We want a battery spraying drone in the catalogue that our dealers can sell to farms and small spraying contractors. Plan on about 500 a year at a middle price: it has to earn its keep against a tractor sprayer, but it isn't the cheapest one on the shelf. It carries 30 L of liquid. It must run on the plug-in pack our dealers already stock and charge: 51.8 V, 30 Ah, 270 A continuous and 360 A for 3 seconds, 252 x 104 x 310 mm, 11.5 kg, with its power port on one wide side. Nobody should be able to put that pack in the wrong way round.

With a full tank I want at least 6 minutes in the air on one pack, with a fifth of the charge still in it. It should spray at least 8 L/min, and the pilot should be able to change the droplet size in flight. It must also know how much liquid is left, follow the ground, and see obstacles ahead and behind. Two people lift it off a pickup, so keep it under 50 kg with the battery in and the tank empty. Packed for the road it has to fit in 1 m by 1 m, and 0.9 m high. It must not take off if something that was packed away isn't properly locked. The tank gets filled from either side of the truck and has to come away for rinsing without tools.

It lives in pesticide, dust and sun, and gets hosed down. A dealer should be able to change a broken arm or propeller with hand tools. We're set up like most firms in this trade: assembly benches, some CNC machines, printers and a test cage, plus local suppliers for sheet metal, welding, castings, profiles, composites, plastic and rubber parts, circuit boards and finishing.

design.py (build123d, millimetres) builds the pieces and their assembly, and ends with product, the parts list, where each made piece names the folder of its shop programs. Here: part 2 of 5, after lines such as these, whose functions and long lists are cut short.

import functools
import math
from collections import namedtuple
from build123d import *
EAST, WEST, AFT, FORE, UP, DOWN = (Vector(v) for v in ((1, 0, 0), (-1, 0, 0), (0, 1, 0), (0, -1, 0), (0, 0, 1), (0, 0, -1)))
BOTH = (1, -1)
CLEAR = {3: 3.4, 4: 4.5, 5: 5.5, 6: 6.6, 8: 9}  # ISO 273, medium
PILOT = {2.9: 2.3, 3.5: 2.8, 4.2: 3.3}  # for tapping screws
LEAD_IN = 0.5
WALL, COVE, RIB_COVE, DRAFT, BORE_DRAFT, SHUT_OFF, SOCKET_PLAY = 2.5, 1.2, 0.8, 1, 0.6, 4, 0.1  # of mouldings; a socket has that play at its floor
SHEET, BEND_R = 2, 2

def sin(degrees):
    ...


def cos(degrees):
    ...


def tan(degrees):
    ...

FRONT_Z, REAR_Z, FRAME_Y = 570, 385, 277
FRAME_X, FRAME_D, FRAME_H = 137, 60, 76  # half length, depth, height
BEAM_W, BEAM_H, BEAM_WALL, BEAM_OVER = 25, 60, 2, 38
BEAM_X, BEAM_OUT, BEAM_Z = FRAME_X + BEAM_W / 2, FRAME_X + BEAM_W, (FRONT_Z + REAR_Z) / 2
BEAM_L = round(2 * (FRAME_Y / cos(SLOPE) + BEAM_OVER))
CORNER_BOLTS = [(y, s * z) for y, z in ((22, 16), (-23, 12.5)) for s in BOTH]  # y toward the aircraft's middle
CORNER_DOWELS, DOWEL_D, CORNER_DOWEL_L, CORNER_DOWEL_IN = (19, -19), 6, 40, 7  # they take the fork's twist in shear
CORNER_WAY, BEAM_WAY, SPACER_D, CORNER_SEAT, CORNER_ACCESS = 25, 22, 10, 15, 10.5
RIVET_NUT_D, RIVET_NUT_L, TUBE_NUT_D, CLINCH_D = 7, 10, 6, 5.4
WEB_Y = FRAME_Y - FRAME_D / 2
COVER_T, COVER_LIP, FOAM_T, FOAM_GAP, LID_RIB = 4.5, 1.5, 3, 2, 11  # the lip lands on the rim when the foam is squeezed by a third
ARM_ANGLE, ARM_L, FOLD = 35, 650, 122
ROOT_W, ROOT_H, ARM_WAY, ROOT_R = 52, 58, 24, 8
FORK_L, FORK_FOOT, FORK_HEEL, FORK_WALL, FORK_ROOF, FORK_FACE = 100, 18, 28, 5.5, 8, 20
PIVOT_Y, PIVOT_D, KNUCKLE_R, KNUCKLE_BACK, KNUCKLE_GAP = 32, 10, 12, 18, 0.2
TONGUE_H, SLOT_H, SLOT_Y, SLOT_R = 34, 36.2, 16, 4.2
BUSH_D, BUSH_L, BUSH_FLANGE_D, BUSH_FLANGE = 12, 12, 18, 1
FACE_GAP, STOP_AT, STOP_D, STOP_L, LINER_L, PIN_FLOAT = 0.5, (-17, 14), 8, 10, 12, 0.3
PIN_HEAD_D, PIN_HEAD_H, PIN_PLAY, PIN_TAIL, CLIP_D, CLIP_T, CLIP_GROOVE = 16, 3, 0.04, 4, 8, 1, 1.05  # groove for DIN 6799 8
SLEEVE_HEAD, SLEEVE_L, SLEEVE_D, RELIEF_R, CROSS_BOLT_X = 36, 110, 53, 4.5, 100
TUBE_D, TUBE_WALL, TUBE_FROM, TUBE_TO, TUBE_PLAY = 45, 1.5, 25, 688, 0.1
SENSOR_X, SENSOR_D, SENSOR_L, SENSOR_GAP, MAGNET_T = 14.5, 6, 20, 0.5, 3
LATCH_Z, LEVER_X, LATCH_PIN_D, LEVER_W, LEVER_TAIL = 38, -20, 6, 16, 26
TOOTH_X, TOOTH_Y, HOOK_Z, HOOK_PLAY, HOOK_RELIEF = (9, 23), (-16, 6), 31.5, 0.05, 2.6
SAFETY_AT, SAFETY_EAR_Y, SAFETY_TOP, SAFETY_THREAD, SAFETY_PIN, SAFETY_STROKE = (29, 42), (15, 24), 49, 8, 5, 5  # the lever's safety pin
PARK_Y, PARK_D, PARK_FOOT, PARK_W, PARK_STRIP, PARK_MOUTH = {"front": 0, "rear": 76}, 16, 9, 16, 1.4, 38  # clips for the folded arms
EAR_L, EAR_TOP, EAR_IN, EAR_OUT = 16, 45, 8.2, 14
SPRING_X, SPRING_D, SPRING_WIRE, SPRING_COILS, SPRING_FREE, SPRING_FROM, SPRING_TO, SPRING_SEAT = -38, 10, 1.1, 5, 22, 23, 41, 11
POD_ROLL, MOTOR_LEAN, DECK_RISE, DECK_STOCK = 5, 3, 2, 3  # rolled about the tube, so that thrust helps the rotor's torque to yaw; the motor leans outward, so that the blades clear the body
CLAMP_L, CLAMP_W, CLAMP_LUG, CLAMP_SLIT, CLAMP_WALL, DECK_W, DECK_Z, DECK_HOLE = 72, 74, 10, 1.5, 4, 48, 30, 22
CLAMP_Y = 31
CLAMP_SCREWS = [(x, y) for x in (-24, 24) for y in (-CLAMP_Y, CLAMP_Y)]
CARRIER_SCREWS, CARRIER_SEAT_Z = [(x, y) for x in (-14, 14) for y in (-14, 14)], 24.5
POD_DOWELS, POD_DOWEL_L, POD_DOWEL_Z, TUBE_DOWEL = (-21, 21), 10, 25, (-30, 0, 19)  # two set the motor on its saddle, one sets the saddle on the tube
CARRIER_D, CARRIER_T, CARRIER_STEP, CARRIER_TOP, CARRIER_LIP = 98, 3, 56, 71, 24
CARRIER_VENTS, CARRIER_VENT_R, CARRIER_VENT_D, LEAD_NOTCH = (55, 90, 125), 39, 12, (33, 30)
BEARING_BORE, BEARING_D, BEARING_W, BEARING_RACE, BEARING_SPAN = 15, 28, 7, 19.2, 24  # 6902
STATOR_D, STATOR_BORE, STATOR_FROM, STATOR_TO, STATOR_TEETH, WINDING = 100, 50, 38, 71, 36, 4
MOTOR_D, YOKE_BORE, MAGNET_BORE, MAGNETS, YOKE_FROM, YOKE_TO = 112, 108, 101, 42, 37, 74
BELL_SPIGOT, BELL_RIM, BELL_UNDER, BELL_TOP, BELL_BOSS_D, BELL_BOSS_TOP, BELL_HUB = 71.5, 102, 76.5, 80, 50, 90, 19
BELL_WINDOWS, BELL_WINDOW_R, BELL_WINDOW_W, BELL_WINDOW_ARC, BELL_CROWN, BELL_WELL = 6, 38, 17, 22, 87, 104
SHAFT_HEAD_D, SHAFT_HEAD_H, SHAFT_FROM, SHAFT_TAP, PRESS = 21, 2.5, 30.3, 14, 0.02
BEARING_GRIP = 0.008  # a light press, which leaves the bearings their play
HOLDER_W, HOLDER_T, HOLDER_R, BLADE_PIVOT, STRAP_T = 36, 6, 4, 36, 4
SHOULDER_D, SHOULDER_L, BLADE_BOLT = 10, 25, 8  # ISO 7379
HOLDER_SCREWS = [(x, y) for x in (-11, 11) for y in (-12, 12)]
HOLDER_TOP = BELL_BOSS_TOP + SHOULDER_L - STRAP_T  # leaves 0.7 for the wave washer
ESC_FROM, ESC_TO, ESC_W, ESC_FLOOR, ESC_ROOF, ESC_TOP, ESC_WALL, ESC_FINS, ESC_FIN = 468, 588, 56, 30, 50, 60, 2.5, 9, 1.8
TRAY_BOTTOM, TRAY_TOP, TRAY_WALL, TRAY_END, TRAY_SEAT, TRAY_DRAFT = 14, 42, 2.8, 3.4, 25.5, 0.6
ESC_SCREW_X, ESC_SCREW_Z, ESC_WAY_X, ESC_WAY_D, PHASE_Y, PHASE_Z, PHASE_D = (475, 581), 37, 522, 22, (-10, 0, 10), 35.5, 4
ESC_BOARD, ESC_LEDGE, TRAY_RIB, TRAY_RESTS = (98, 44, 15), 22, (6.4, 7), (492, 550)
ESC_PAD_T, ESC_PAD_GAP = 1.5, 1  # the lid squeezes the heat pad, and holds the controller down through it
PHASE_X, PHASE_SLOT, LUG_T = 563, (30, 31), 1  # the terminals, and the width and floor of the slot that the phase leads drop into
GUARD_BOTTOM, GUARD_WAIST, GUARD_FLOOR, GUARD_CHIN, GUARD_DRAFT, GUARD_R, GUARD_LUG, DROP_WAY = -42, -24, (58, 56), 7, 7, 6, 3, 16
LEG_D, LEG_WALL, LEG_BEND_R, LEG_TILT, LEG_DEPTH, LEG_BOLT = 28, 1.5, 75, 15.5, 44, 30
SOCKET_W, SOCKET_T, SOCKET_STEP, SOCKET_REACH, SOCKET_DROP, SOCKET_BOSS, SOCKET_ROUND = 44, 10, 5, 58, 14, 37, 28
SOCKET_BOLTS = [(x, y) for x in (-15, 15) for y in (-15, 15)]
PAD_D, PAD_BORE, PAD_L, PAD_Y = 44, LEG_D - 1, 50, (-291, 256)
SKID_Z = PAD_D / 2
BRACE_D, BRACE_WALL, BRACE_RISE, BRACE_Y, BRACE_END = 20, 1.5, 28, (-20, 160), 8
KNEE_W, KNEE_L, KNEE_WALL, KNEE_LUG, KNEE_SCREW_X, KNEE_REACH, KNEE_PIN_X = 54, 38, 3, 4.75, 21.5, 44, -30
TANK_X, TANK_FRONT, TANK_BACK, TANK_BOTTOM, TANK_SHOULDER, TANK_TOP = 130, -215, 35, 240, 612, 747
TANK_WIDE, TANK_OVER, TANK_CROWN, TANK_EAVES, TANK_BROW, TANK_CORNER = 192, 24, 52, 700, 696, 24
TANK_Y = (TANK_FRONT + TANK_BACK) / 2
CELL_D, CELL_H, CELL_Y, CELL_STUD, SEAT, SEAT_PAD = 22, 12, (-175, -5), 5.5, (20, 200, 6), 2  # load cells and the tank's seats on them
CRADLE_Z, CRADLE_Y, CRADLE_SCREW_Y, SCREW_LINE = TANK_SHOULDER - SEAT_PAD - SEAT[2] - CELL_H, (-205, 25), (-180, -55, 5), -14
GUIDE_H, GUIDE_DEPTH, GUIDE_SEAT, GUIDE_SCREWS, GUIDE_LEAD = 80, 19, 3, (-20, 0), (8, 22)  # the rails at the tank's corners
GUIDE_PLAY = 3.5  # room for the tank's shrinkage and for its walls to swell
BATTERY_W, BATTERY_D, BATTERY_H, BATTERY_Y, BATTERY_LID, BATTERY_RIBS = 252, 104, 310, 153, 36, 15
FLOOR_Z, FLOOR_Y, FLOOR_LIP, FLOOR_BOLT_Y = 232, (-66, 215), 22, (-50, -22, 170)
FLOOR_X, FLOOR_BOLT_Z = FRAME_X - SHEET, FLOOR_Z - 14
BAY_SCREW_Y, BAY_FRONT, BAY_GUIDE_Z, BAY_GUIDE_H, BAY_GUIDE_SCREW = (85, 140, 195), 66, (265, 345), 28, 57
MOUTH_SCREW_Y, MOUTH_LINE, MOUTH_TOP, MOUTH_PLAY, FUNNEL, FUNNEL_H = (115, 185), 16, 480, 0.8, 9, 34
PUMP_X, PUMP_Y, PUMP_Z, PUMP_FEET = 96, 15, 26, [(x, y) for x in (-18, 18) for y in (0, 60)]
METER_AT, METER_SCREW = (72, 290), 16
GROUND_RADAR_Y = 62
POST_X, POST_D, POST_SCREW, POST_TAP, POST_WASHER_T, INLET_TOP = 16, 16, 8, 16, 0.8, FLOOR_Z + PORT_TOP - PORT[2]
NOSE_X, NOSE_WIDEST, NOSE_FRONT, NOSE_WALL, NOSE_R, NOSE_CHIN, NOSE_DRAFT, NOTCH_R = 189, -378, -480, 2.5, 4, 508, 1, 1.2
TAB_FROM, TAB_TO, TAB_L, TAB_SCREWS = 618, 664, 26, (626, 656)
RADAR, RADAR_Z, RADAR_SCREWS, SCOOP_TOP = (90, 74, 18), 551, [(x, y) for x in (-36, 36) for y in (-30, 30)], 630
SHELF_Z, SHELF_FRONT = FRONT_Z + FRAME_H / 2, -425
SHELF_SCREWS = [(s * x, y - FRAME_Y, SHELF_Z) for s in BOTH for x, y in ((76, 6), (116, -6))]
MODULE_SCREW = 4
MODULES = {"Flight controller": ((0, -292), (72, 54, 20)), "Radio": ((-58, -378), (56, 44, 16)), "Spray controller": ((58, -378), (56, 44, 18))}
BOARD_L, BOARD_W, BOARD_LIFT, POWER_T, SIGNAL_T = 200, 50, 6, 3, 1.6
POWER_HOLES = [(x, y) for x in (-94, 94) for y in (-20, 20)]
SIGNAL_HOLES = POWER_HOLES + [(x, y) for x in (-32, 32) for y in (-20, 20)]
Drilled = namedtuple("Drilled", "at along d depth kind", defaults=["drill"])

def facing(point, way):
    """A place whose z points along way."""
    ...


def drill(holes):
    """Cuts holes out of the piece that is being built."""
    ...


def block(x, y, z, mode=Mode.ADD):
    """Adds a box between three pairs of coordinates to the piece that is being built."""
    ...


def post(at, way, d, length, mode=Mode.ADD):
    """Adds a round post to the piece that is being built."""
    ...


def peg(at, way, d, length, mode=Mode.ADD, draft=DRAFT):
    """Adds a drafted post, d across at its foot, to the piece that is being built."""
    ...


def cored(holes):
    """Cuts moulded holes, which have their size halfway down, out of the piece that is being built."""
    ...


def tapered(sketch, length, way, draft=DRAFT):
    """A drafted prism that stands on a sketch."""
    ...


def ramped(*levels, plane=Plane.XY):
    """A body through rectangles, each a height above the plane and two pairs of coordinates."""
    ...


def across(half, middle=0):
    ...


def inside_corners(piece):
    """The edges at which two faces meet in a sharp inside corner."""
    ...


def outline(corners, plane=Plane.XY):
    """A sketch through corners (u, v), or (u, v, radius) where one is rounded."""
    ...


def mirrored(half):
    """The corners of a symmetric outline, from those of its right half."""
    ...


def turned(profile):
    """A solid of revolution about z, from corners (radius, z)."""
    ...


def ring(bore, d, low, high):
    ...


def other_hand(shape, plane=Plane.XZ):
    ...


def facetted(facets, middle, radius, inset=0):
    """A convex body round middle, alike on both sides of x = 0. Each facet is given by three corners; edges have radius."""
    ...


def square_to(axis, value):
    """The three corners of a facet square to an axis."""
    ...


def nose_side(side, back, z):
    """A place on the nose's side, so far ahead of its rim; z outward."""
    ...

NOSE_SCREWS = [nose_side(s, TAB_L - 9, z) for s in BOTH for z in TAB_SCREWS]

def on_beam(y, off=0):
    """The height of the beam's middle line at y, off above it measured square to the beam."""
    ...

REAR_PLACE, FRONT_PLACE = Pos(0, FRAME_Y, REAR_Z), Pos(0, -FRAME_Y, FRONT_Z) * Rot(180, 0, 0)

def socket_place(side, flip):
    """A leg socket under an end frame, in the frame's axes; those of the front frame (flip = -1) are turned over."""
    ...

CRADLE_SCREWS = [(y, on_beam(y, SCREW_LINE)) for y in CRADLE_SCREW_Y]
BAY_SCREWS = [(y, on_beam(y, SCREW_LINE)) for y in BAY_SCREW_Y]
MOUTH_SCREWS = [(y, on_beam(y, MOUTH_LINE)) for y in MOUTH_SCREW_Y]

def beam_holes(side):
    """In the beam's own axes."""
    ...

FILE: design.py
def beam(side):
    with BuildPart() as tube:
        Box(BEAM_W, BEAM_L, BEAM_H)
        Box(BEAM_W - 2 * BEAM_WALL, BEAM_L, BEAM_H - 2 * BEAM_WALL, mode=Mode.SUBTRACT)
        drill(beam_holes(side))
    return tube.part


def make_beam_right():
    return beam(1)


def make_beam_left():
    return beam(-1)


def make_corner_spacer():
    """Carries a corner bolt's clamping force across the beam."""
    return ring(CLEAR[6], SPACER_D, 0, BEAM_W - BEAM_WALL)


def angle_section(u, v, far_u, far_v):
    """An L of sheet: its outer corner, and where its two legs end."""
    a, b = math.copysign(SHEET, far_u - u), math.copysign(SHEET, far_v - v)
    return [(u, v, BEND_R + SHEET), (far_u, v), (far_u, v + b), (u + a, v + b, BEND_R), (u + a, far_v), (u, far_v)]


CRADLE_LIP = FRAME_X + 1


def make_cradle_right():
    """Stands on the sloping beam and gives the tank's load cells a level seat."""
    front, back = CRADLE_Y
    with BuildPart() as cradle:
        extrude(outline(angle_section(BEAM_OUT + SHEET, CRADLE_Z, CRADLE_LIP, REAR_Z), Plane.XZ), FRAME_Y, both=True)
        extrude(outline([(front, CRADLE_Z + 1), (front, on_beam(front, -26), 6), (back, on_beam(back, -26), 6), (back, CRADLE_Z + 1)], Plane.YZ), 200, mode=Mode.INTERSECT)
        drill([*(Drilled((BEAM_OUT, y, z), EAST, CLEAR[5], SHEET + 1) for y, z in CRADLE_SCREWS), *(Drilled((BEAM_X, y, CRADLE_Z), DOWN, CLEAR[5], SHEET + 1) for y in CELL_Y),
               Drilled((BEAM_OUT, PARK_Y["front"], FRONT_Z), EAST, CLEAR[6], SHEET + 1)])
    return cradle.part


def make_cradle_left():
    return other_hand(make_cradle_right(), Plane.YZ)


SEAT_HOLES = [Drilled((0, y - TANK_Y, -SEAT[2] / 2), UP, 5, SEAT[2] + 2, "tap") for y in CELL_Y]


def make_tank_seat():
    """Spreads two load cells' force along the tank's shoulder."""
    with BuildPart() as seat:
        Box(*SEAT)
        drill(SEAT_HOLES)
    return seat.part


def make_seat_pad():
    """Cushions the tank's shoulder."""
    with BuildPart() as pad:
        with BuildSketch():
            RectangleRounded(*SEAT[:2], 2)
        extrude(amount=SEAT_PAD)
    return pad.part


def guide_body(inset):
    """The rail's outside, or its room."""
    foot = FRAME_X - GUIDE_SEAT - TANK_X + TANK_CORNER - GUIDE_PLAY
    tip, (lead, rise), top, lean = foot + GUIDE_SEAT - GUIDE_DEPTH, GUIDE_LEAD, GUIDE_H / 2, 10 * tan(DRAFT)
    facets = [square_to("y", 10), square_to("y", -GUIDE_DEPTH), [(foot + 1, 0, 0), (foot + 1, 0, 9), (foot + 1 - lean, -10, 0)], *([(0, 0, s * top), (9, 0, s * top), (0, -10, s * (top - lean))] for s in BOTH),
              [(foot, -GUIDE_SEAT, 0), (foot, -GUIDE_SEAT, 9), (tip, -GUIDE_DEPTH, 0)], [(foot, -GUIDE_SEAT, top - rise), (tip, -GUIDE_DEPTH, top - rise), (foot - lead, -GUIDE_SEAT, top)]]
    return facetted(facets, (0, -5, 0), 1.5 * WALL, inset)


def guide_well(grow):
    """Where its two screws lie."""
    low, high = GUIDE_SCREWS
    with BuildSketch(Plane.XZ.offset(GUIDE_DEPTH + 1)) as mouth:
        with Locations((0, (low + high) / 2)):
            SlotCenterToCenter(high - low, 11 + 2 * grow, rotation=90)
    return tapered(mouth.sketch, GUIDE_DEPTH + 1 - GUIDE_SEAT + 2 * grow, AFT)


def make_tank_guide():
    """A hollow rail on the beam; either flank guides a corner of the tank, and leads it in at the top. z along it, y = 0 on the beam."""
    with BuildPart() as guide:
        add(guide_body(0))
        add([guide_body(WALL) - guide_well(2), guide_well(0)], mode=Mode.SUBTRACT)
        split(bisect_by=Plane.XZ)
        drill([Drilled((0, 0, z), FORE, CLEAR[5], GUIDE_SEAT + 1) for z in GUIDE_SCREWS])
    return guide.part


BAY_GUIDE_SCREWS = [(BATTERY_Y + s * BAY_GUIDE_SCREW, z) for z in BAY_GUIDE_Z for s in BOTH]
TIE_HOLES = [(y, z + s * 6) for y, z in ((160, 242), (210, 242)) for s in BOTH]  # for the pump cable's ties, which aren't drawn
METER_SCREWS = [(METER_AT[0], METER_AT[1] + s * METER_SCREW) for s in BOTH]


def make_bay_side():
    """Hangs the battery floor from a beam; drawn in the side view's y and z."""
    front, back = FLOOR_Y
    low = FLOOR_Z - FLOOR_LIP
    with BuildPart() as side:
        extrude(outline([(front, low, 6), (back + 6, low, 6), (back + 6, on_beam(back + 6), 6), (BAY_FRONT, on_beam(BAY_FRONT), 6), (BAY_FRONT - 12, FLOOR_Z + 44, 20), (-30, FLOOR_Z + 8, 20), (front, FLOOR_Z + 8, 6)]), SHEET)
        with BuildSketch():
            with Locations((BATTERY_Y, sum(BAY_GUIDE_Z) / 2)):
                RectangleRounded(96, 44, 10)
        extrude(amount=SHEET, mode=Mode.SUBTRACT)
        holes = [(BAY_SCREWS, CLEAR[5]), ([(y, FLOOR_BOLT_Z) for y in FLOOR_BOLT_Y], CLEAR[5]), (BAY_GUIDE_SCREWS, 3.9), (METER_SCREWS, CLEAR[3]), (TIE_HOLES, 4),
                 ([(PARK_Y["rear"], REAR_Z)], CLEAR[6])]
        drill([Drilled((y, z, 0), UP, d, SHEET + 1) for spots, d in holes for y, z in spots])
    return side.part


PUMP_SCREWS = [(s * PUMP_X + x, PUMP_Y + y) for s in BOTH for x, y in PUMP_FEET]
GROUND_RADAR_HOLES = [Drilled((x, GROUND_RADAR_Y + y, FLOOR_Z), DOWN, CLEAR[3], SHEET + 1) for x, y in RADAR_SCREWS]


def make_bay_floor():
    """A ledge close under the tank: the battery stands on it, and the pumps and the ground radar hang from it."""
    front, back = FLOOR_Y
    low = FLOOR_Z - FLOOR_LIP
    section = mirrored([(FLOOR_X - SHEET, FLOOR_Z - SHEET, BEND_R), (FLOOR_X - SHEET, low), (FLOOR_X, low), (FLOOR_X, FLOOR_Z, BEND_R + SHEET)])
    with BuildPart() as floor:
        extrude(Pos(0, front, 0) * outline(section, Plane.XZ), back - front, dir=AFT)
        with BuildSketch(Plane.XY.offset(FLOOR_Z)):
            with Locations((0, BATTERY_Y)):
                with GridLocations(78, 0, 3, 1):
                    RectangleRounded(62, 70, 10)
        extrude(amount=-SHEET, mode=Mode.SUBTRACT)
        drill([*(Drilled((s * FLOOR_X, y, FLOOR_BOLT_Z), WEST * s, CLEAR[5], SHEET + 1) for s in BOTH for y in FLOOR_BOLT_Y),
               *(Drilled((x, y, FLOOR_Z), DOWN, CLEAR[4], SHEET + 1) for x, y in PUMP_SCREWS), *GROUND_RADAR_HOLES])
    return floor.part


def make_battery_guide():
    """Takes a narrow side of the battery on four ribs, between two flared cheeks; x = 0 on the bay's side."""
    face, half, top, lead = FLOOR_X - BATTERY_W / 2 - 0.4, BATTERY_D / 2 + 0.3, BAY_GUIDE_H / 2, 5
    with BuildPart() as guide:
        add(tapered(outline(mirrored([(BAY_GUIDE_SCREW + 5, -top - 1, 3), (BAY_GUIDE_SCREW + 5, top + 1, 3)]), Plane.YZ), WALL, WEST))
        for s in BOTH:
            cheek = [(half, -top), (half + 3, -top), (half + 3, 2.5), (half + 3 + lead, top), (half + lead, top), (half, 3)]
            add(tapered(outline([(s * y, z) for y, z in cheek], Plane.YZ), face + 9, WEST))
            peg((0, s * BAY_GUIDE_SCREW, 0), WEST, 7.6, 14)
            add([ramped((-1, across(1, s * y), (-top, top)), (-face, across(0.85, s * y), (0.2 - top, 3)), plane=Plane.YZ) for y in (15, 42)])
        cored([Drilled((0, s * BAY_GUIDE_SCREW, 0), WEST, PILOT[3.5], 12) for s in BOTH])
    return guide.part


MOUTH_LOW, MOUTH_HALF = MOUTH_TOP - FUNNEL_H, BATTERY_D / 2 + MOUTH_PLAY
MOUTH_HOLES = [Drilled((s * FRAME_X, y, z), WEST * s, CLEAR[5], GUIDE_SEAT + 1) for s in BOTH for y, z in MOUTH_SCREWS]


def mouth_cheek(z):
    """How far from the middle the mouth's side wall begins; it is thickest at the funnel's foot."""
    return FRAME_X - GUIDE_SEAT - 0.1 + abs(z - MOUTH_LOW) * tan(BORE_DRAFT)


def mouth_room():
    """The funnel, and the gap in its back that the battery's port and latch pass."""
    levels = ((MOUTH_LOW, 0), (MOUTH_TOP, FUNNEL))
    funnel = ramped(*((z, across(mouth_cheek(z)), across(MOUTH_HALF + flare, BATTERY_Y)) for z, flare in levels))
    return funnel + ramped(*((z, across(BATTERY_W / 2 - 22 + flare / 3), (BATTERY_Y, BATTERY_Y + MOUTH_HALF + flare + 2 * WALL)) for z, flare in levels))


def make_bay_mouth():
    """Funnels the battery in and steadies it. A battery that is turned round lands on the front bar with its port."""
    (front, back), (y, z) = across(MOUTH_HALF + WALL, BATTERY_Y), MOUTH_SCREWS[1]
    face, knee, brim = BATTERY_W / 2 + MOUTH_PLAY, MOUTH_LOW + 14, front - FUNNEL - 10
    section = [(front, MOUTH_LOW), (back, MOUTH_LOW), (back + FUNNEL, MOUTH_TOP), (brim, MOUTH_TOP), (brim + 0.2, MOUTH_TOP - WALL), (front - FUNNEL * (1 - WALL / FUNNEL_H), MOUTH_TOP - WALL, 1.5)]
    lug = ramped((MOUTH_LOW, (mouth_cheek(MOUTH_LOW), FRAME_X), (y - 45, back)), (z - 10, (mouth_cheek(z - 10), FRAME_X), across(10, y)))
    ribs = [ramped((MOUTH_LOW, (face, FRAME_X - 1), across(1.1, at)), (knee, (face + 0.2, FRAME_X - 1), across(0.95, at)), (MOUTH_TOP - 1, (FRAME_X - 2, FRAME_X - 1), across(0.75, at)))
            for at in (BATTERY_Y - 24, BATTERY_Y, BATTERY_Y + 24)]
    with BuildPart() as mouth:
        extrude(outline(section, Plane.YZ), FRAME_X, both=True)
        add(mouth_room(), mode=Mode.SUBTRACT)
        add([shape for right in (lug, *ribs) for shape in (right, right.mirror(Plane.YZ))])
        drill(MOUTH_HOLES)
    return mouth.part


SHELF_WAY = (0, -334)


def module_screws(name):
    (x, y), (length, width, _) = MODULES[name]
    return [(x + s * (length / 2 - MODULE_SCREW), y - width / 2 + MODULE_SCREW) for s in BOTH]


TAB_HOLES = [Drilled((place * Pos(0, 0, -NOSE_WALL)).position, -Plane(place).z_dir, CLINCH_D, SHEET + 2) for place in NOSE_SCREWS]
SHELF_HOLES = [*TAB_HOLES, *(Drilled(p, UP, CLEAR[6], SHEET + 1) for p in SHELF_SCREWS)]


def make_shelf():
    """Carries the flight electronics; its upright wall closes the nose, which is screwed to its two tabs."""
    top, wide, root = SHELF_Z + 96, NOSE_X - 11, NOSE_X - 7
    outer, inner = ([tuple((nose_side(1, back, 0) * Pos(0, 0, -deep)).position)[:2] for back in (0, TAB_L)] for deep in (NOSE_WALL, NOSE_WALL + SHEET))
    tab = [(root, -WEB_Y), (outer[0][0], -WEB_Y, BEND_R + SHEET), outer[1], inner[1], (inner[0][0] - SHEET * tan(NOSE_DRAFT), -WEB_Y - SHEET, BEND_R), (root, -WEB_Y - SHEET)]
    with BuildPart() as shelf:
        extrude(outline(angle_section(-WEB_Y, SHELF_Z, SHELF_FRONT, top), Plane.YZ), root, both=True)
        extrude(outline(mirrored([(wide, SHELF_Z - 1), (wide, TAB_FROM), (root, TAB_FROM), (root, TAB_TO), (66, top, 4)]), Plane.XZ), 500, mode=Mode.INTERSECT)
        extrude(outline(mirrored([(root, -WEB_Y + 1), (root, -WEB_Y - 20), (130, -WEB_Y - 30, 6), (130, -330, 10), (92, SHELF_FRONT + 15, 10)])), 800, mode=Mode.INTERSECT)
        for s in BOTH:
            extrude(outline([(s * corner[0], *corner[1:]) for corner in tab], Plane.XY.offset(TAB_FROM)), TAB_TO - TAB_FROM)
        with BuildSketch(Plane.XY.offset(SHELF_Z)):
            with Locations(SHELF_WAY):
                SlotOverall(200, 24)
        extrude(amount=SHEET, mode=Mode.SUBTRACT)
        drill([*SHELF_HOLES, *(Drilled((x, y, SHELF_Z), UP, CLEAR[3], SHEET + 1) for name in MODULES for x, y in module_screws(name))])
    return shelf.part


def board_plan():
    with BuildSketch() as plan:
        RectangleRounded(BOARD_L, BOARD_W, 3)
    return plan.sketch


def board(thickness, holes, posts=()):
    with BuildPart() as plate:
        with BuildSketch():
            add(board_plan())
            with Locations(*holes):
                Circle(3.2 / 2, mode=Mode.SUBTRACT)
            for x in posts:
                with Locations((x, 0)):
                    Circle(POST_SCREW / 2 + 0.2, mode=Mode.SUBTRACT)
        extrude(amount=thickness)
    return plate.part


def make_power_board():
    return board(POWER_T, POWER_HOLES, (-POST_X, POST_X))


def make_signal_board():
    return board(SIGNAL_T, SIGNAL_HOLES)


# ==== Landing gear
LEG_PLACE = Pos(SOCKET_REACH, 0, -SOCKET_DROP) * Rot(0, 180 - LEG_TILT, 0)  # in the socket: z down the leg, from its top
SOCKET_FLANGE_HOLES = [Drilled((x, y, -SOCKET_T), UP, CLEAR[6], SOCKET_T + 1) for x, y in SOCKET_BOLTS]


def socket_profile():
    def on_leg(across, down):
        p = (LEG_PLACE * Pos(across, 0, down)).position
        return p.X, p.Z

    half = SOCKET_BOSS / 2
    return outline([(-SOCKET_W / 2, 0), (28, 0), (36, -SOCKET_STEP, ROOT_R), (SOCKET_REACH + half - 2, -SOCKET_STEP, 3), on_leg(-half, LEG_DEPTH), on_leg(half, LEG_DEPTH),
                    (*on_leg(half, 8), ROOT_R), (24, -SOCKET_T, ROOT_R), (-SOCKET_W / 2, -SOCKET_T)], Plane.XZ)


SOCKET_CROSS_HOLE = [Drilled((LEG_PLACE * Pos(0, SOCKET_W / 2, LEG_BOLT)).position, FORE, CLEAR[5], SOCKET_W + 1)]
SOCKET_FLATS = SOCKET_BOSS - 1.5


def socket_collar():
    with BuildSketch() as collar:
        Circle(SOCKET_BOSS / 2)
        Rectangle(SOCKET_BOSS, SOCKET_FLATS, mode=Mode.INTERSECT)
    return collar.sketch


def make_leg_socket():
    with BuildPart() as socket:
        extrude(socket_profile(), SOCKET_W / 2, both=True)
        with BuildSketch(Plane(LEG_PLACE).offset(LEG_DEPTH - SOCKET_ROUND)):
            Rectangle(SOCKET_BOSS + 4, SOCKET_W + 4)
            add(socket_collar(), mode=Mode.SUBTRACT)
        extrude(amount=SOCKET_ROUND + 1, mode=Mode.SUBTRACT)
        drill([Drilled(LEG_PLACE.position + Plane(LEG_PLACE).z_dir * LEG_DEPTH, -Plane(LEG_PLACE).z_dir, LEG_D + TUBE_PLAY, LEG_DEPTH), *SOCKET_FLANGE_HOLES, *SOCKET_CROSS_HOLE])
    return socket.part


def leg_sockets(side):
    return FRONT_PLACE * socket_place(side, -1), REAR_PLACE * socket_place(side, 1)


def hoop_corners(side):
    """Front top, front foot, rear foot, rear top."""
    front, rear = (Plane(place * LEG_PLACE) for place in leg_sockets(side))
    feet = [leg.origin + leg.z_dir * ((SKID_Z - leg.origin.Z) / leg.z_dir.Z) for leg in (front, rear)]
    return [front.origin, *feet, rear.origin]


def hoop_holes(side):
    legs = [Plane(place * LEG_PLACE * Pos(0, 0, LEG_BOLT)) for place in leg_sockets(side)]
    return [Drilled(leg.origin + leg.y_dir * LEG_D / 2, -leg.y_dir, CLEAR[5], LEG_D + 1) for leg in legs]


def hoop(side):
    """Front leg, skid and rear leg, bent from one tube."""
    corners = hoop_corners(side)
    with BuildPart() as tube:
        with BuildLine() as path:
            FilletPolyline(corners, radius=LEG_BEND_R)
        with BuildSketch(Plane(corners[0], z_dir=corners[1] - corners[0])):
            Circle(LEG_D / 2)
            Circle(LEG_D / 2 - LEG_WALL, mode=Mode.SUBTRACT)
        sweep(path=path.wire())
        drill(hoop_holes(side))
    return tube.part


def make_hoop_right():
    return hoop(1)


def make_hoop_left():
    return hoop(-1)


def on_skid(side, y):
    """A place on the skid's axis: y along it to the rear, z up."""
    _, front, rear, _ = hoop_corners(side)
    way = (rear - front).normalized()
    return Plane(front + way * ((y - front.Y) / way.Y), x_dir=way.cross(UP), z_dir=UP).location


TOE = on_skid(1, 0).orientation.Z


def make_skid_pad():
    return ring(PAD_BORE, PAD_D, -PAD_L / 2, PAD_L / 2)


def brace_length(y):
    return 2 * (on_skid(1, y).position.X + BRACE_END)


def brace_holes(y):
    return [Drilled((s * (on_skid(1, y).position.X + KNEE_PIN_X), 0, BRACE_D / 2), DOWN, PILOT[3.5], BRACE_WALL + 1) for s in BOTH]


def brace(y):
    with BuildPart() as tube:
        with BuildSketch(Plane.YZ):
            Circle(BRACE_D / 2)
            Circle(BRACE_D / 2 - BRACE_WALL, mode=Mode.SUBTRACT)
        extrude(amount=brace_length(y) / 2, both=True)
        drill(brace_holes(y))
    return tube.part


def make_front_brace():
    return brace(BRACE_Y[0])


def make_rear_brace():
    return brace(BRACE_Y[1])


KNEE_PILOTS = [Drilled((Rot(0, 0, TOE) * Pos(s * KNEE_SCREW_X, 0, CLAMP_SLIT / 2)).position, UP, PILOT[4.2], 14.5) for s in BOTH]
KNEE_RELIEF = Drilled(KNEE_PILOTS[0].at + UP * KNEE_PILOTS[0].depth, UP, 4, BRACE_RISE)


def tube_socket(floor, way, d, length):
    """The drafted room for a tube, from the middle of its floor."""
    r = (d + SOCKET_PLAY) / 2
    return Solid.make_cone(r, r + length * tan(BORE_DRAFT), length, Plane(floor, z_dir=way))


def brace_socket():
    return tube_socket((BRACE_END, 0, BRACE_RISE), WEST, BRACE_D, KNEE_REACH + BRACE_END)


def skid_seat():
    return Solid.make_cylinder(LEG_D / 2, 4 * KNEE_L, Plane((0, -2 * KNEE_L, 0), z_dir=AFT))


def knee_plan(inset=0):
    return outline(mirrored([(KNEE_W / 2 - inset, s * (inset - KNEE_L / 2), 6 - inset) for s in BOTH]))


@functools.cache
def make_knee_right():
    """A hollow saddle that sits on the skid and takes the end of a brace; x along the brace."""
    skid, high, r = Rot(0, 0, TOE), BRACE_RISE - CLAMP_SLIT / 2, BRACE_D / 2 + KNEE_WALL + 0.2
    with BuildPart() as saddle:
        add(tapered(Pos(0, 0, BRACE_RISE) * knee_plan(), high, DOWN, BORE_DRAFT))
        add(tapered(knee_plan(KNEE_WALL - 0.2), BRACE_RISE - KNEE_WALL, UP, BORE_DRAFT), mode=Mode.SUBTRACT)
        fillet(saddle.faces().filter_by(Plane.XY).sort_by(Axis.Z)[1].edges(), 1.5)
        add(ramped((BRACE_RISE, across(KNEE_SCREW_X), across(1.2)), (CLAMP_SLIT / 2, across(KNEE_SCREW_X), across(0.9))))
        for s in BOTH:
            peg((s * KNEE_SCREW_X, 0, BRACE_RISE), DOWN, 9, high, draft=BORE_DRAFT)
    with BuildPart() as knee:
        add(skid * saddle.part)
        add(facing((0, 0, BRACE_RISE), EAST) * turned([(0, -KNEE_REACH), (r, 1 - KNEE_REACH), (r, BRACE_END + KNEE_WALL - 0.5, 2), (0, BRACE_END + KNEE_WALL)]))
        peg((KNEE_PIN_X, 0, BRACE_RISE), UP, 9.5, BRACE_D / 2 + 5)
        add([skid * skid_seat(), brace_socket()], mode=Mode.SUBTRACT)
        fillet(inside_corners(knee.part).filter_by(lambda e: e.length > 9 and e.bounding_box().max.Z < BRACE_RISE - 1), RIB_COVE)
        peg(KNEE_RELIEF.at, UP, KNEE_RELIEF.d, KNEE_RELIEF.depth, Mode.SUBTRACT, -DRAFT)
        cored(KNEE_PILOTS)
        drill([Drilled((KNEE_PIN_X, 0, BRACE_RISE), UP, 3.9, BRACE_D)])
    return knee.part


def make_knee_left():
    return other_hand(make_knee_right(), Plane.YZ)


def make_knee_cap():
    r = LEG_D / 2 + KNEE_WALL
    with BuildPart() as cap:
        block(across(KNEE_W), across(KNEE_L), (0, -KNEE_LUG))
        post((0, -KNEE_L, 0), AFT, 2 * r, 2 * KNEE_L)
        fillet(cap.edges().filter_by(Axis.Y).filter_by(lambda e: abs(e.center().Z + KNEE_LUG) < 0.01 and abs(e.center().X) < r), 1.5)
        add([ramped((1 - KNEE_LUG, across(KNEE_W / 2 - 0.5), across(1.2, y)), (3 - r, across(8), across(1, y))) for y in across(10)])
        add(tapered(Pos(0, 0, -CLAMP_SLIT / 2) * knee_plan(), r, DOWN), mode=Mode.INTERSECT)
        add(skid_seat(), mode=Mode.SUBTRACT)
        drill([Drilled((s * KNEE_SCREW_X, 0, 0), DOWN, 4.6, KNEE_LUG + 1) for s in BOTH])
    return cap.part


# ==== Arm hinge; the pieces marked A have the pivot at +y, those marked B are their mirror images
FORK_BASE = Plane((-FORK_L, 0, 0), x_dir=(cos(ARM_ANGLE), sin(ARM_ANGLE), 0), z_dir=UP)  # x square to the beam, y along it
KNUCKLE_ROOT = PIVOT_Y - KNUCKLE_R / sin(45)


def on_base(out, y):
    """The point of the fork at y that lies out from the beam."""
    return (out - y * sin(ARM_ANGLE)) / cos(ARM_ANGLE) - FORK_L, y


def fork_plan():
    half, top = ROOT_W / 2, PIVOT_Y + KNUCKLE_R
    heel, toe = (tuple(FORK_BASE.from_local_coords((out, FORK_HEEL)))[:2] for out in (0, FORK_FOOT))
    return outline([(*on_base(0, -half), 2), (-FACE_GAP, -half), (-FACE_GAP, KNUCKLE_ROOT - FACE_GAP, ROOT_R), (top - KNUCKLE_ROOT, top, KNUCKLE_R), (-KNUCKLE_BACK, top, 6), (half - top - KNUCKLE_BACK, half, ROOT_R),
                    (*on_base(FORK_FOOT, half), ROOT_R - 0.5), (*toe, 1), (*heel, 2)])


def fork_pocket():
    half = ROOT_W / 2 - FORK_WALL
    return outline([(*on_base(FORK_FOOT, -half), ROOT_R), (-FORK_FACE, -half, ROOT_R), (-FORK_FACE, half, ROOT_R), (*on_base(FORK_FOOT, half), ROOT_R)])


def ears():
    """The pair of ears on top of a fork."""
    with BuildSketch() as pair:
        with Locations(*((LEVER_X, s * (EAR_IN + EAR_OUT) / 2) for s in BOTH)):
            RectangleRounded(EAR_L, EAR_OUT - EAR_IN, 1.5)
    return pair.sketch


def fork_slot():
    return outline([(SLOT_Y, -SLOT_H / 2, SLOT_R), (2 * PIVOT_Y, -SLOT_H / 2), (2 * PIVOT_Y, SLOT_H / 2), (SLOT_Y, SLOT_H / 2, SLOT_R)], Plane.YZ)


FORK_WAYS = [Drilled((1, 0, 0), WEST, ARM_WAY, FORK_L + 12)]
FORK_PIVOT = [Drilled((0, PIVOT_Y, -ROOT_H / 2), UP, PIVOT_D, ROOT_H + 1, "ream")]
FORK_SEAT = [Drilled((SPRING_X, 0, ROOT_H / 2), DOWN, SPRING_SEAT, ROOT_H / 2 - SPRING_FROM, "flat")]
# The corner bolts go in from outside; the two that lie in the pocket, through holes in its wall
FORK_ACCESS = [Drilled(FORK_BASE.from_local_coords((CORNER_SEAT + reach, y, z)), -FORK_BASE.x_dir, CORNER_ACCESS, reach, "flat") for (y, z), reach in zip(CORNER_BOLTS, (12, 12, 90, 90))]
FORK_HOLES = [
    *(Drilled(FORK_BASE.from_local_coords((0, y, z)), FORK_BASE.x_dir, CLEAR[6], CORNER_SEAT + 2) for y, z in CORNER_BOLTS),
    *(Drilled(FORK_BASE.from_local_coords((0, 0, z)), FORK_BASE.x_dir, DOWEL_D + 0.03, 11, "ream") for z in CORNER_DOWELS),
    Drilled((LEVER_X, EAR_OUT, LATCH_Z), FORE, LATCH_PIN_D - PRESS, 2 * EAR_OUT + 1, "ream"),
    Drilled((-FACE_GAP, *STOP_AT), WEST, STOP_D, STOP_L + 2, "tap"),
]


@functools.cache
def make_fork_a():
    """The fixed half of the hinge, open underneath. A set screw in its face stops the open arm, and is set until the hook just drops; the slot's floor stops the folded arm."""
    with BuildPart() as fork:
        extrude(fork_plan(), ROOT_H / 2, both=True)
        extrude(Pos(0, 0, ROOT_H / 2) * ears(), EAR_TOP - ROOT_H / 2)
        extrude(Pos(0, 0, ROOT_H / 2 - FORK_ROOF) * fork_pocket(), -ROOT_H, mode=Mode.SUBTRACT)
        extrude(Pos(-KNUCKLE_R - KNUCKLE_GAP, 0, 0) * fork_slot(), 3 * KNUCKLE_R, mode=Mode.SUBTRACT)
        drill(FORK_WAYS + FORK_PIVOT + FORK_SEAT + FORK_ACCESS + FORK_HOLES)
    return fork.part


def make_fork_b():
    return other_hand(make_fork_a())


STOP_ANGLE = 181 - FOLD  # the tongue's flank, which meets the fork when folded


def sleeve_plan():
    """The head with its tongue."""
    half = ROOT_W / 2
    touch = Vector(KNUCKLE_R * cos(STOP_ANGLE), PIVOT_Y + KNUCKLE_R * sin(STOP_ANGLE))
    flank = touch.X + (touch.Y - half) * tan(STOP_ANGLE)
    with BuildSketch() as plan:
        add(outline([(0, -half), (SLEEVE_HEAD, -half), (SLEEVE_HEAD, half), (flank, half, ROOT_R), (touch.X, touch.Y), (0, PIVOT_Y)]))
        with Locations((0, PIVOT_Y)):
            Circle(KNUCKLE_R)
        with Locations((0, PIVOT_Y - KNUCKLE_R - RELIEF_R)):
            Circle(RELIEF_R, mode=Mode.SUBTRACT)
    return plan.sketch


def sleeve_cheek():
    """Above and below the tongue, the head clears the fork's knuckles."""
    half, start = ROOT_W / 2, PIVOT_Y - KNUCKLE_R - 2 * RELIEF_R
    return outline([(0, -half), (SLEEVE_HEAD, -half), (SLEEVE_HEAD, half), (half - start, half), (0, start)]) & sleeve_plan()


def sleeve_barrel():
    with BuildSketch(Plane.YZ.offset(SLEEVE_HEAD)) as barrel:
        Circle(SLEEVE_D / 2)
        Rectangle(ROOT_W, SLEEVE_D, mode=Mode.INTERSECT)
    return barrel.sketch


def sleeve_tooth():
    """What the lever hooks behind."""
    return outline([(x, y, 1.5) for x, y in zip(2 * TOOTH_X[:1] + 2 * TOOTH_X[1:], TOOTH_Y + TOOTH_Y[::-1])])


def sleeve_ear():
    """Holds the safety pin; it lies on the pivot's side, and never passes under the lever."""
    x, (near, far) = SAFETY_AT[0], SAFETY_EAR_Y
    return outline([(x - 6.5, near, 1.5), (x + 6.5, near, 1.5), (x + 6.5, far, 1.5), (x - 6.5, far, 1.5)])


SLEEVE_SENSOR = [Drilled((SENSOR_X, 0, LATCH_Z), DOWN, SENSOR_D + 0.1, LATCH_Z - 8)]
SLEEVE_WAY = [Drilled((SLEEVE_L, 0, 0), WEST, ARM_WAY, SLEEVE_L + 1)]
SLEEVE_PIVOT = [Drilled((0, PIVOT_Y, -TONGUE_H / 2), UP, BUSH_D - PRESS, TONGUE_H + 1, "ream")]
SLEEVE_HOLES = [
    Drilled((SAFETY_AT[0], SAFETY_EAR_Y[1], SAFETY_AT[1]), FORE, SAFETY_THREAD, SAFETY_EAR_Y[1] - SAFETY_EAR_Y[0] + 2.5, "tap"),
    Drilled((CROSS_BOLT_X, ROOT_W / 2, 0), FORE, CLEAR[5], ROOT_W + 1),
]


@functools.cache
def make_sleeve_a():
    """The moving half of the hinge, which takes the arm tube."""
    with BuildPart() as sleeve:
        extrude(sleeve_plan(), TONGUE_H / 2, both=True)
        extrude(sleeve_cheek(), ROOT_H / 2, both=True)
        extrude(Pos(0, 0, ROOT_H / 2) * sleeve_tooth(), LATCH_Z - ROOT_H / 2)
        extrude(Pos(0, 0, ROOT_H / 2) * sleeve_ear(), SAFETY_TOP - ROOT_H / 2)
        extrude(sleeve_barrel(), SLEEVE_L - SLEEVE_HEAD, dir=EAST)
        drill([Drilled((SLEEVE_L, 0, 0), WEST, TUBE_D + TUBE_PLAY, SLEEVE_L - TUBE_FROM), *SLEEVE_WAY, *SLEEVE_SENSOR, *SLEEVE_PIVOT, *SLEEVE_HOLES])
    return sleeve.part


def make_sleeve_b():
    return other_hand(make_sleeve_a())


def make_pivot_pin():
    """Carries the arm's whole bending moment, 210 N m at full thrust."""
    r, groove = (PIVOT_D - PIN_PLAY) / 2, -ROOT_H - PIN_FLOAT
    end = groove - CLIP_GROOVE - PIN_TAIL
    return turned([(0, end), (r - 1, end), (r, end + 1), (r, groove - CLIP_GROOVE), (CLIP_D / 2, groove - CLIP_GROOVE), (CLIP_D / 2, groove), (r, groove), (r, 0),
                   (PIN_HEAD_D / 2, 0), (PIN_HEAD_D / 2, PIN_HEAD_H - LEAD_IN), (PIN_HEAD_D / 2 - LEAD_IN, PIN_HEAD_H), (0, PIN_HEAD_H)])

def lever_profile():
    """In the arm's x and z: the tail, a toe that rests on the fork, the hook, the ramp that the closing arm lifts it by, and the handle."""
    face, tail, under = TOOTH_X[1] + HOOK_PLAY, LEVER_X - LEVER_TAIL, LATCH_Z + SENSOR_GAP
    with BuildSketch() as profile:
        add(outline([(tail, LATCH_Z), (LEVER_X - 11, LATCH_Z, 4), (LEVER_X - 4, HOOK_Z, 4), (LEVER_X + 8, HOOK_Z, 4), (LEVER_X + 12, ROOT_H / 2, 1), (LEVER_X + 17, ROOT_H / 2, 1), (LEVER_X + 22, under, 4),
                     (face, under), (face, HOOK_Z, 0.5), (face + 3, HOOK_Z, 1), (face + 21, 41, 6), (88, 30, 1.5), (89, 34.5, 1.5), (44, 47.5, 30), (20, 49, 30), (tail, 46, 2)]))
        with Locations((face - HOOK_RELIEF, under)):
            Circle(HOOK_RELIEF, mode=Mode.SUBTRACT)
    return Plane.XZ * profile.sketch


LEVER_PIVOT = [Drilled((LEVER_X, LEVER_W / 2, LATCH_Z), FORE, LATCH_PIN_D + 0.03, LEVER_W + 1, "ream")]
LEVER_SAFETY = [Drilled((SAFETY_AT[0], LEVER_W / 2, SAFETY_AT[1]), FORE, SAFETY_PIN + 0.5, LEVER_W + 1)]
LEVER_SEAT = [Drilled((SPRING_X, 0, LATCH_Z), UP, SPRING_SEAT, SPRING_TO - LATCH_Z, "flat"), Drilled((SENSOR_X, 0, LATCH_Z + SENSOR_GAP), UP, SENSOR_D + 0.1, MAGNET_T, "flat")]


def make_lock_lever():
    with BuildPart() as lever:
        extrude(lever_profile(), LEVER_W / 2, both=True)
        drill(LEVER_PIVOT + LEVER_SAFETY + LEVER_SEAT)
    return lever.part


def make_lever_spring():
    return ring(SPRING_D - 2 * SPRING_WIRE, SPRING_D, 0, SPRING_TO - SPRING_FROM)


def parked_x(end):
    """How far from the aircraft's middle the folded tube lies, at its clip."""
    hinge = Pos(BEAM_OUT, -FRAME_Y) * Rot(0, 0, -ARM_ANGLE) * Pos(FORK_L, 0)
    tube = Plane(hinge * Pos(0, PIVOT_Y) * Rot(0, 0, FOLD) * Pos(0, -PIVOT_Y))
    y = PARK_Y[end] if end == "front" else -PARK_Y[end]
    return tube.origin.X + (y - tube.origin.Y) * tube.x_dir.X / tube.x_dir.Y


PARK_WALL_X, PARK_TAP = {"front": BEAM_OUT + SHEET, "rear": FRAME_X}, 14
PARK_BORE, PARK_PULL = 46, 1.4  # the clip stands a little short of the tube, so that only its lips bear, and draw the arm against its stop


def park_length(end):
    return round(parked_x(end) - PARK_BORE / 2 - PARK_FOOT - PARK_PULL - PARK_WALL_X[end], 1)


def park_post(end):
    """Holds a folded arm's clip out from the airframe's side."""
    r, length = PARK_D / 2, park_length(end)
    with BuildPart() as piece:
        add(turned([(0, 0), (r - LEAD_IN, 0), (r, LEAD_IN), (r, length - LEAD_IN), (r - LEAD_IN, length), (0, length)]))
        drill([Drilled((0, 0, 0), UP, 6, PARK_TAP, "tap"), Drilled((0, 0, length), DOWN, 6, PARK_TAP, "tap")])
    return piece.part


def make_front_post():
    return park_post("front")


def make_rear_post():
    return park_post("rear")


def tube_holes(hand):
    """In the pod's rolled axes, so that the cross bolt lies level."""
    level = Plane(Rot(-hand * POD_ROLL, 0, 0))
    return [Drilled(level.from_local_coords((CROSS_BOLT_X, TUBE_D / 2, 0)), -level.y_dir, CLEAR[5], TUBE_D + 1), Drilled((ESC_WAY_X, 0, TUBE_D / 2), DOWN, ESC_WAY_D, 7),
            *(Drilled((x, 0, TUBE_D / 2), DOWN, TUBE_NUT_D, 4) for x in ESC_SCREW_X), Drilled((ARM_L, 0, -TUBE_D / 2), UP, DROP_WAY, 5),
            Drilled((ARM_L + TUBE_DOWEL[0], 0, TUBE_D / 2), DOWN, DOWEL_D + 0.03, 5, "ream")]


def arm_tube(hand):
    with BuildPart() as tube:
        with BuildSketch(Plane.YZ.offset(TUBE_FROM)):
            Circle(TUBE_D / 2)
            Circle(TUBE_D / 2 - TUBE_WALL, mode=Mode.SUBTRACT)
        extrude(amount=TUBE_TO - TUBE_FROM)
        drill(tube_holes(hand))
    return tube.part


def make_arm_tube_a():
    return arm_tube(1)


def make_arm_tube_b():
    return arm_tube(-1)


# ==== Motor pod
LUG_Z = CLAMP_SLIT / 2 + CLAMP_LUG
GUARD_SEAT = -LUG_Z - GUARD_LUG
ON_DECK = Pos(0, 0, DECK_Z + DECK_RISE) * Rot(0, MOTOR_LEAN, 0) * Pos(0, 0, -DECK_Z)  # the motor's axes in the saddle's
GUARD_SCREWS = [(0, s * CLAMP_Y) for s in BOTH]


def saddle_section():
    with BuildSketch() as section:
        add(outline(mirrored([(CLAMP_W / 2, CLAMP_SLIT / 2, 0.5), (CLAMP_W / 2, LUG_Z, 2), (DECK_W / 2 + 1, LUG_Z, 3), (DECK_W / 2 - 2, DECK_Z - 8, 3), (DECK_W / 2, DECK_Z - 4, 1), (DECK_W / 2, DECK_Z + DECK_RISE + DECK_STOCK, 0.5)])))
        Circle(TUBE_D / 2, mode=Mode.SUBTRACT)
    return section.sketch


def clamp_section():
    with BuildSketch() as section:
        Circle(TUBE_D / 2 + CLAMP_WALL)
        Rectangle(CLAMP_W, 2 * TUBE_D, align=(Align.CENTER, Align.MIN), mode=Mode.SUBTRACT)
        add(outline(mirrored([(CLAMP_W / 2, -LUG_Z, 2), (CLAMP_W / 2, 0)])))
        Rectangle(2 * CLAMP_W, CLAMP_SLIT, mode=Mode.SUBTRACT)
        Circle(TUBE_D / 2, mode=Mode.SUBTRACT)
    return section.sketch


SADDLE_HOLES = [*(Drilled((x, y, CLAMP_SLIT / 2), UP, 5, CLAMP_LUG + 2, "tap") for x, y in CLAMP_SCREWS), Drilled((TUBE_DOWEL[0], 0, DECK_Z + DECK_RISE + DECK_STOCK), DOWN, DOWEL_D - PRESS, 14, "ream")]
DECK_HOLES = [hole._replace(at=(ON_DECK * Pos(hole.at)).position, along=Plane(ON_DECK).z_dir * hole.along.Z) for hole in (
    Drilled((0, 0, DECK_Z), DOWN, DECK_HOLE, 15), *(Drilled((x, y, DECK_Z), DOWN, CLEAR[4], 15) for x, y in CARRIER_SCREWS),
    *(Drilled((x, y, 9), UP, 8, CARRIER_SEAT_Z - 9, "flat") for x, y in CARRIER_SCREWS), *(Drilled((x, 0, DECK_Z), DOWN, DOWEL_D - PRESS, 13, "ream") for x in POD_DOWELS),
)]
CLAMP_HOLES = [
    *(Drilled((x, y, -CLAMP_SLIT / 2), DOWN, CLEAR[5], CLAMP_LUG + 1) for x, y in CLAMP_SCREWS), *(Drilled((x, y, -CLAMP_SLIT / 2), DOWN, 4, CLAMP_LUG + 2, "tap") for x, y in GUARD_SCREWS),
    Drilled((0, 0, -TUBE_D / 2 - CLAMP_WALL), UP, DROP_WAY, CLAMP_WALL + 4),
]


def make_motor_saddle():
    with BuildPart() as saddle:
        extrude(Plane.YZ * saddle_section(), CLAMP_L / 2, both=True)
        split(bisect_by=Plane(ON_DECK).offset(DECK_Z), keep=Keep.BOTTOM)
        drill(SADDLE_HOLES + DECK_HOLES)
    return saddle.part


def make_motor_clamp():
    with BuildPart() as clamp:
        extrude(Plane.YZ * clamp_section(), CLAMP_L / 2, both=True)
        drill(CLAMP_HOLES)
    return clamp.part


BEARING_Z = (DECK_Z, DECK_Z + BEARING_W + BEARING_SPAN)
BEARING_TOP = BEARING_Z[1] + BEARING_W
CARRIER_HOLES = [
    *(Drilled((x, y, DECK_Z), UP, 4, 10, "tap") for x, y in CARRIER_SCREWS),
    *(Drilled((x, 0, DECK_Z), UP, DOWEL_D + 0.03, 6, "ream") for x in POD_DOWELS),
    *(Drilled((CARRIER_VENT_R * cos(a), s * CARRIER_VENT_R * sin(a), DECK_Z), UP, CARRIER_VENT_D, CARRIER_T + 1) for a in CARRIER_VENTS for s in BOTH),
]


def lead_notches():
    """The phase leads rise through one of the two, whichever way round the carrier stands."""
    root, width = LEAD_NOTCH
    with BuildSketch() as notches:
        with Locations(*((s * (root + width / 2), 0) for s in BOTH)):
            RectangleRounded(width, width, 6)
    return notches.sketch


def make_motor_carrier():
    """Holds the stator outside and both bearings inside."""
    seat, hub, flange = (BEARING_D - BEARING_GRIP) / 2, STATOR_BORE / 2 - 0.02, DECK_Z + CARRIER_T
    with BuildPart() as carrier:
        add(turned([(seat + LEAD_IN, DECK_Z), (CARRIER_D / 2, DECK_Z), (CARRIER_D / 2, flange - LEAD_IN), (CARRIER_D / 2 - LEAD_IN, flange), (CARRIER_STEP / 2, flange), (CARRIER_STEP / 2, STATOR_FROM), (hub, STATOR_FROM), (hub, CARRIER_TOP - 1),
                    (hub - 1, CARRIER_TOP), (CARRIER_LIP / 2, CARRIER_TOP), (CARRIER_LIP / 2, BEARING_TOP), (seat, BEARING_TOP), (seat, DECK_Z + LEAD_IN)]))
        extrude(Pos(0, 0, DECK_Z) * lead_notches(), CARRIER_T, mode=Mode.SUBTRACT)
        drill(CARRIER_HOLES)
    return carrier.part


def make_outer_spacer():
    return ring(CARRIER_LIP + 1, BEARING_D - 0.1, 0, BEARING_SPAN)


def make_inner_spacer():
    return ring(BEARING_BORE + 0.5, BELL_HUB, 0, BEARING_SPAN)


BELL_HOLES = [Drilled((x, y, BELL_BOSS_TOP), DOWN, 4, BELL_BOSS_TOP - BELL_UNDER + 2, "tap") for x, y in HOLDER_SCREWS]


def bell_windows():
    with BuildSketch() as windows:
        with PolarLocations(0, BELL_WINDOWS):
            SlotArc(Edge.make_circle(BELL_WINDOW_R, start_angle=-BELL_WINDOW_ARC / 2, end_angle=BELL_WINDOW_ARC / 2), BELL_WINDOW_W)
    return windows.sketch


def make_motor_bell():
    """Carries the magnet ring on the shaft; six windows let the cooling air out, and its crown shields the blades' nuts."""
    bore, rim, spigot = (BEARING_BORE - PRESS) / 2, MOTOR_D / 2, YOKE_BORE / 2 - 0.02
    with BuildPart() as bell:
        add(turned([(bore, BEARING_TOP), (BELL_HUB / 2, BEARING_TOP), (BELL_HUB / 2, BELL_UNDER), (BELL_RIM / 2, BELL_UNDER), (BELL_RIM / 2, BELL_SPIGOT), (spigot - LEAD_IN, BELL_SPIGOT), (spigot, BELL_SPIGOT + LEAD_IN),
                    (spigot, YOKE_TO), (rim, YOKE_TO), (rim, BELL_CROWN - 7), (rim - 2.5, BELL_CROWN), (BELL_WELL / 2, BELL_CROWN), (BELL_WELL / 2, BELL_TOP), (BELL_BOSS_D / 2, BELL_TOP), (BELL_BOSS_D / 2, BELL_BOSS_TOP - 1),
                    (BELL_BOSS_D / 2 - 1, BELL_BOSS_TOP), (bore, BELL_BOSS_TOP)]))
        extrude(Pos(0, 0, BELL_UNDER) * bell_windows(), BELL_TOP - BELL_UNDER, dir=UP, mode=Mode.SUBTRACT)
        drill(BELL_HOLES)
    return bell.part


def make_motor_shaft():
    r, top = BEARING_BORE / 2, BELL_BOSS_TOP + SHAFT_HEAD_H
    with BuildPart() as shaft:
        add(turned([(0, SHAFT_FROM), (r - LEAD_IN, SHAFT_FROM), (r, SHAFT_FROM + LEAD_IN), (r, BELL_BOSS_TOP), (SHAFT_HEAD_D / 2, BELL_BOSS_TOP), (SHAFT_HEAD_D / 2, top - LEAD_IN), (SHAFT_HEAD_D / 2 - LEAD_IN, top), (0, top)]))
        drill([Drilled((0, 0, SHAFT_FROM), UP, 6, SHAFT_TAP, "tap")])
    return shaft.part


def holder_plan():
    with BuildSketch() as plan:
        SlotCenterToCenter(2 * BLADE_PIVOT, HOLDER_W)
    return plan.sketch


def holder_block():
    """Its corners stop the folded blades."""
    with BuildSketch() as plan:
        RectangleRounded(HOLDER_W, HOLDER_W - 2, HOLDER_R)
    return plan.sketch


def holder_holes(top, depth):
    return [Drilled((x, y, top), DOWN, CLEAR[4], depth) for x, y in HOLDER_SCREWS]


def pivot_holes(top, depth):
    return [Drilled((s * BLADE_PIVOT, 0, top), DOWN, SHOULDER_D, depth, "ream") for s in BOTH]


HOLDER_SEAT = Drilled((0, 0, BELL_BOSS_TOP), UP, SHAFT_HEAD_D + 0.05, SHAFT_HEAD_H + 0.5)
HOLDER_BORE = Drilled((0, 0, HOLDER_TOP), DOWN, 16, HOLDER_TOP - BELL_BOSS_TOP)


def make_blade_holder():
    with BuildPart() as holder:
        extrude(Pos(0, 0, BELL_BOSS_TOP) * holder_plan(), HOLDER_T)
        extrude(Pos(0, 0, BELL_BOSS_TOP) * holder_block(), HOLDER_TOP - BELL_BOSS_TOP)
        drill([*holder_holes(HOLDER_TOP, HOLDER_TOP - BELL_BOSS_TOP + 1), *pivot_holes(HOLDER_TOP, HOLDER_TOP - BELL_BOSS_TOP + 1), HOLDER_SEAT, HOLDER_BORE])
    return holder.part


def strap_blank():
    with BuildPart() as strap:
        extrude(holder_plan(), STRAP_T)
        drill(holder_holes(STRAP_T, STRAP_T + 1))
    return strap.part


def make_blade_strap():
    with BuildPart() as strap:
        add(strap_blank())
        drill(pivot_holes(STRAP_T, STRAP_T + 1))
    return strap.part


def esc_section():
    half, inner = ESC_W / 2, ESC_W / 2 - ESC_WALL
    with BuildSketch() as section:
        add(outline(mirrored([(inner, ESC_ROOF, 1), (inner, ESC_FLOOR), (half, ESC_FLOOR), (half, ESC_ROOF + ESC_WALL)])))
        with Locations((0, (ESC_ROOF + ESC_TOP) / 2)):
            with GridLocations((ESC_W - ESC_FIN) / (ESC_FINS - 1), 0, ESC_FINS, 1):
                RectangleRounded(ESC_FIN, ESC_TOP - ESC_ROOF, 0.6)
    return section.sketch


ESC_HOLES = [Drilled((x, s * ESC_W / 2, ESC_SCREW_Z), FORE * s, 3.2, ESC_WALL + 1) for x in ESC_SCREW_X for s in BOTH]


def make_esc_housing():
    """The motor controller's finned lid."""
    with BuildPart() as housing:
        extrude(Plane.YZ.offset(ESC_FROM) * esc_section(), ESC_TO - ESC_FROM, dir=EAST)
        drill(ESC_HOLES)
    return housing.part


TRAY_X, TRAY_L, TRAY_W = (ESC_FROM + ESC_TO) / 2, ESC_TO - ESC_FROM + 2 * TRAY_END, ESC_W - 2 * ESC_WALL + 0.2
TRAY_HOLES = [Drilled((x, s * ESC_W / 2, ESC_SCREW_Z), FORE * s, PILOT[2.9], 12) for x in ESC_SCREW_X for s in BOTH]
ESC_UNDER = ESC_ROOF - ESC_PAD_GAP - ESC_BOARD[2]


def phase_slot(grow=0):
    """Across the tray's outer end, open at the top."""
    half, low = PHASE_SLOT[0] / 2 + grow, PHASE_SLOT[1]
    return outline(mirrored([(half, low, 2), (half + (ESC_TOP - low) * tan(TRAY_DRAFT), ESC_TOP)]))


def make_phase_grommet():
    """Fills the slot; it is slit from below and pushed down over the three phase leads."""
    with BuildPart() as grommet:
        with BuildSketch():
            add(phase_slot(0.3))
            with Locations(*((y, PHASE_Z) for y in PHASE_Y)):
                Circle(PHASE_D / 2, mode=Mode.SUBTRACT)
                Rectangle(0.6, PHASE_Z, align=(Align.CENTER, Align.MAX), mode=Mode.SUBTRACT)
        extrude(amount=FOAM_T)
    return grommet.part


def tray_block(x, length, width, low, high, taper=TRAY_DRAFT):
    return extrude(Pos(x, 0, low) * outline(mirrored([(length / 2, -width / 2), (length / 2, width / 2)])), high - low, taper=taper, mode=Mode.PRIVATE)


def tray_saddle(grow=0):
    return Solid.make_cylinder(TUBE_D / 2 + grow, 2 * TRAY_L, Plane((TRAY_X - TRAY_L, 0, 0), z_dir=EAST))


def tray_moulding():
    with BuildPart() as room:
        add(tray_block(TRAY_X, TRAY_L - 2 * TRAY_END, TRAY_W - 2 * TRAY_WALL, TRAY_BOTTOM, ESC_TOP + 1, -TRAY_DRAFT))
        split(bisect_by=Plane.XY.offset(TRAY_BOTTOM + TRAY_WALL))
        add(tray_saddle(TRAY_WALL), mode=Mode.SUBTRACT)
        for x in ESC_SCREW_X:
            post((x, 0, TUBE_D / 2), UP, 10, TRAY_SEAT - TUBE_D / 2, Mode.SUBTRACT)
            add([Pos(0, s * (TRAY_W / 2 - TRAY_RIB[1] / 2 - 1), 0) * tray_block(x, *TRAY_RIB, TRAY_BOTTOM, TRAY_TOP) for s in BOTH], mode=Mode.SUBTRACT)
        add([Pos(0, s * (TRAY_W / 2 - TRAY_RIB[1] / 2 - 2), 0) * tray_block(x, 2, TRAY_RIB[1] + 2, TRAY_BOTTOM, ESC_UNDER) for x in TRAY_RESTS for s in BOTH], mode=Mode.SUBTRACT)
    with BuildPart() as tray:
        add(tray_block(TRAY_X, TRAY_L - TRAY_END, TRAY_W, TRAY_BOTTOM, TRAY_TOP))
        add([tray_block(TRAY_X + s * (TRAY_L - TRAY_END) / 2, TRAY_END, ESC_W, TRAY_BOTTOM, ESC_TOP) for s in BOTH])
        add([room.part, tray_saddle()], mode=Mode.SUBTRACT)
        with BuildSketch():
            with Locations((ESC_WAY_X, 0)):
                Circle(ESC_WAY_D / 2 + 2)
        extrude(amount=ESC_FLOOR, taper=-TRAY_DRAFT, mode=Mode.SUBTRACT)
        extrude(Plane.YZ.offset(ESC_TO - 1) * phase_slot(), TRAY_END + 2, mode=Mode.SUBTRACT)
        drill([Drilled((x, 0, TRAY_SEAT), DOWN, 4.6, 5) for x in ESC_SCREW_X])
    return tray.part


def make_esc_cradle():
    """A tray that sits on the tube, carries the controller on four ribs, and closes both ends of its lid."""
    with BuildPart() as cradle:
        add(tray_moulding())
        drill(TRAY_HOLES)
    return cradle.part
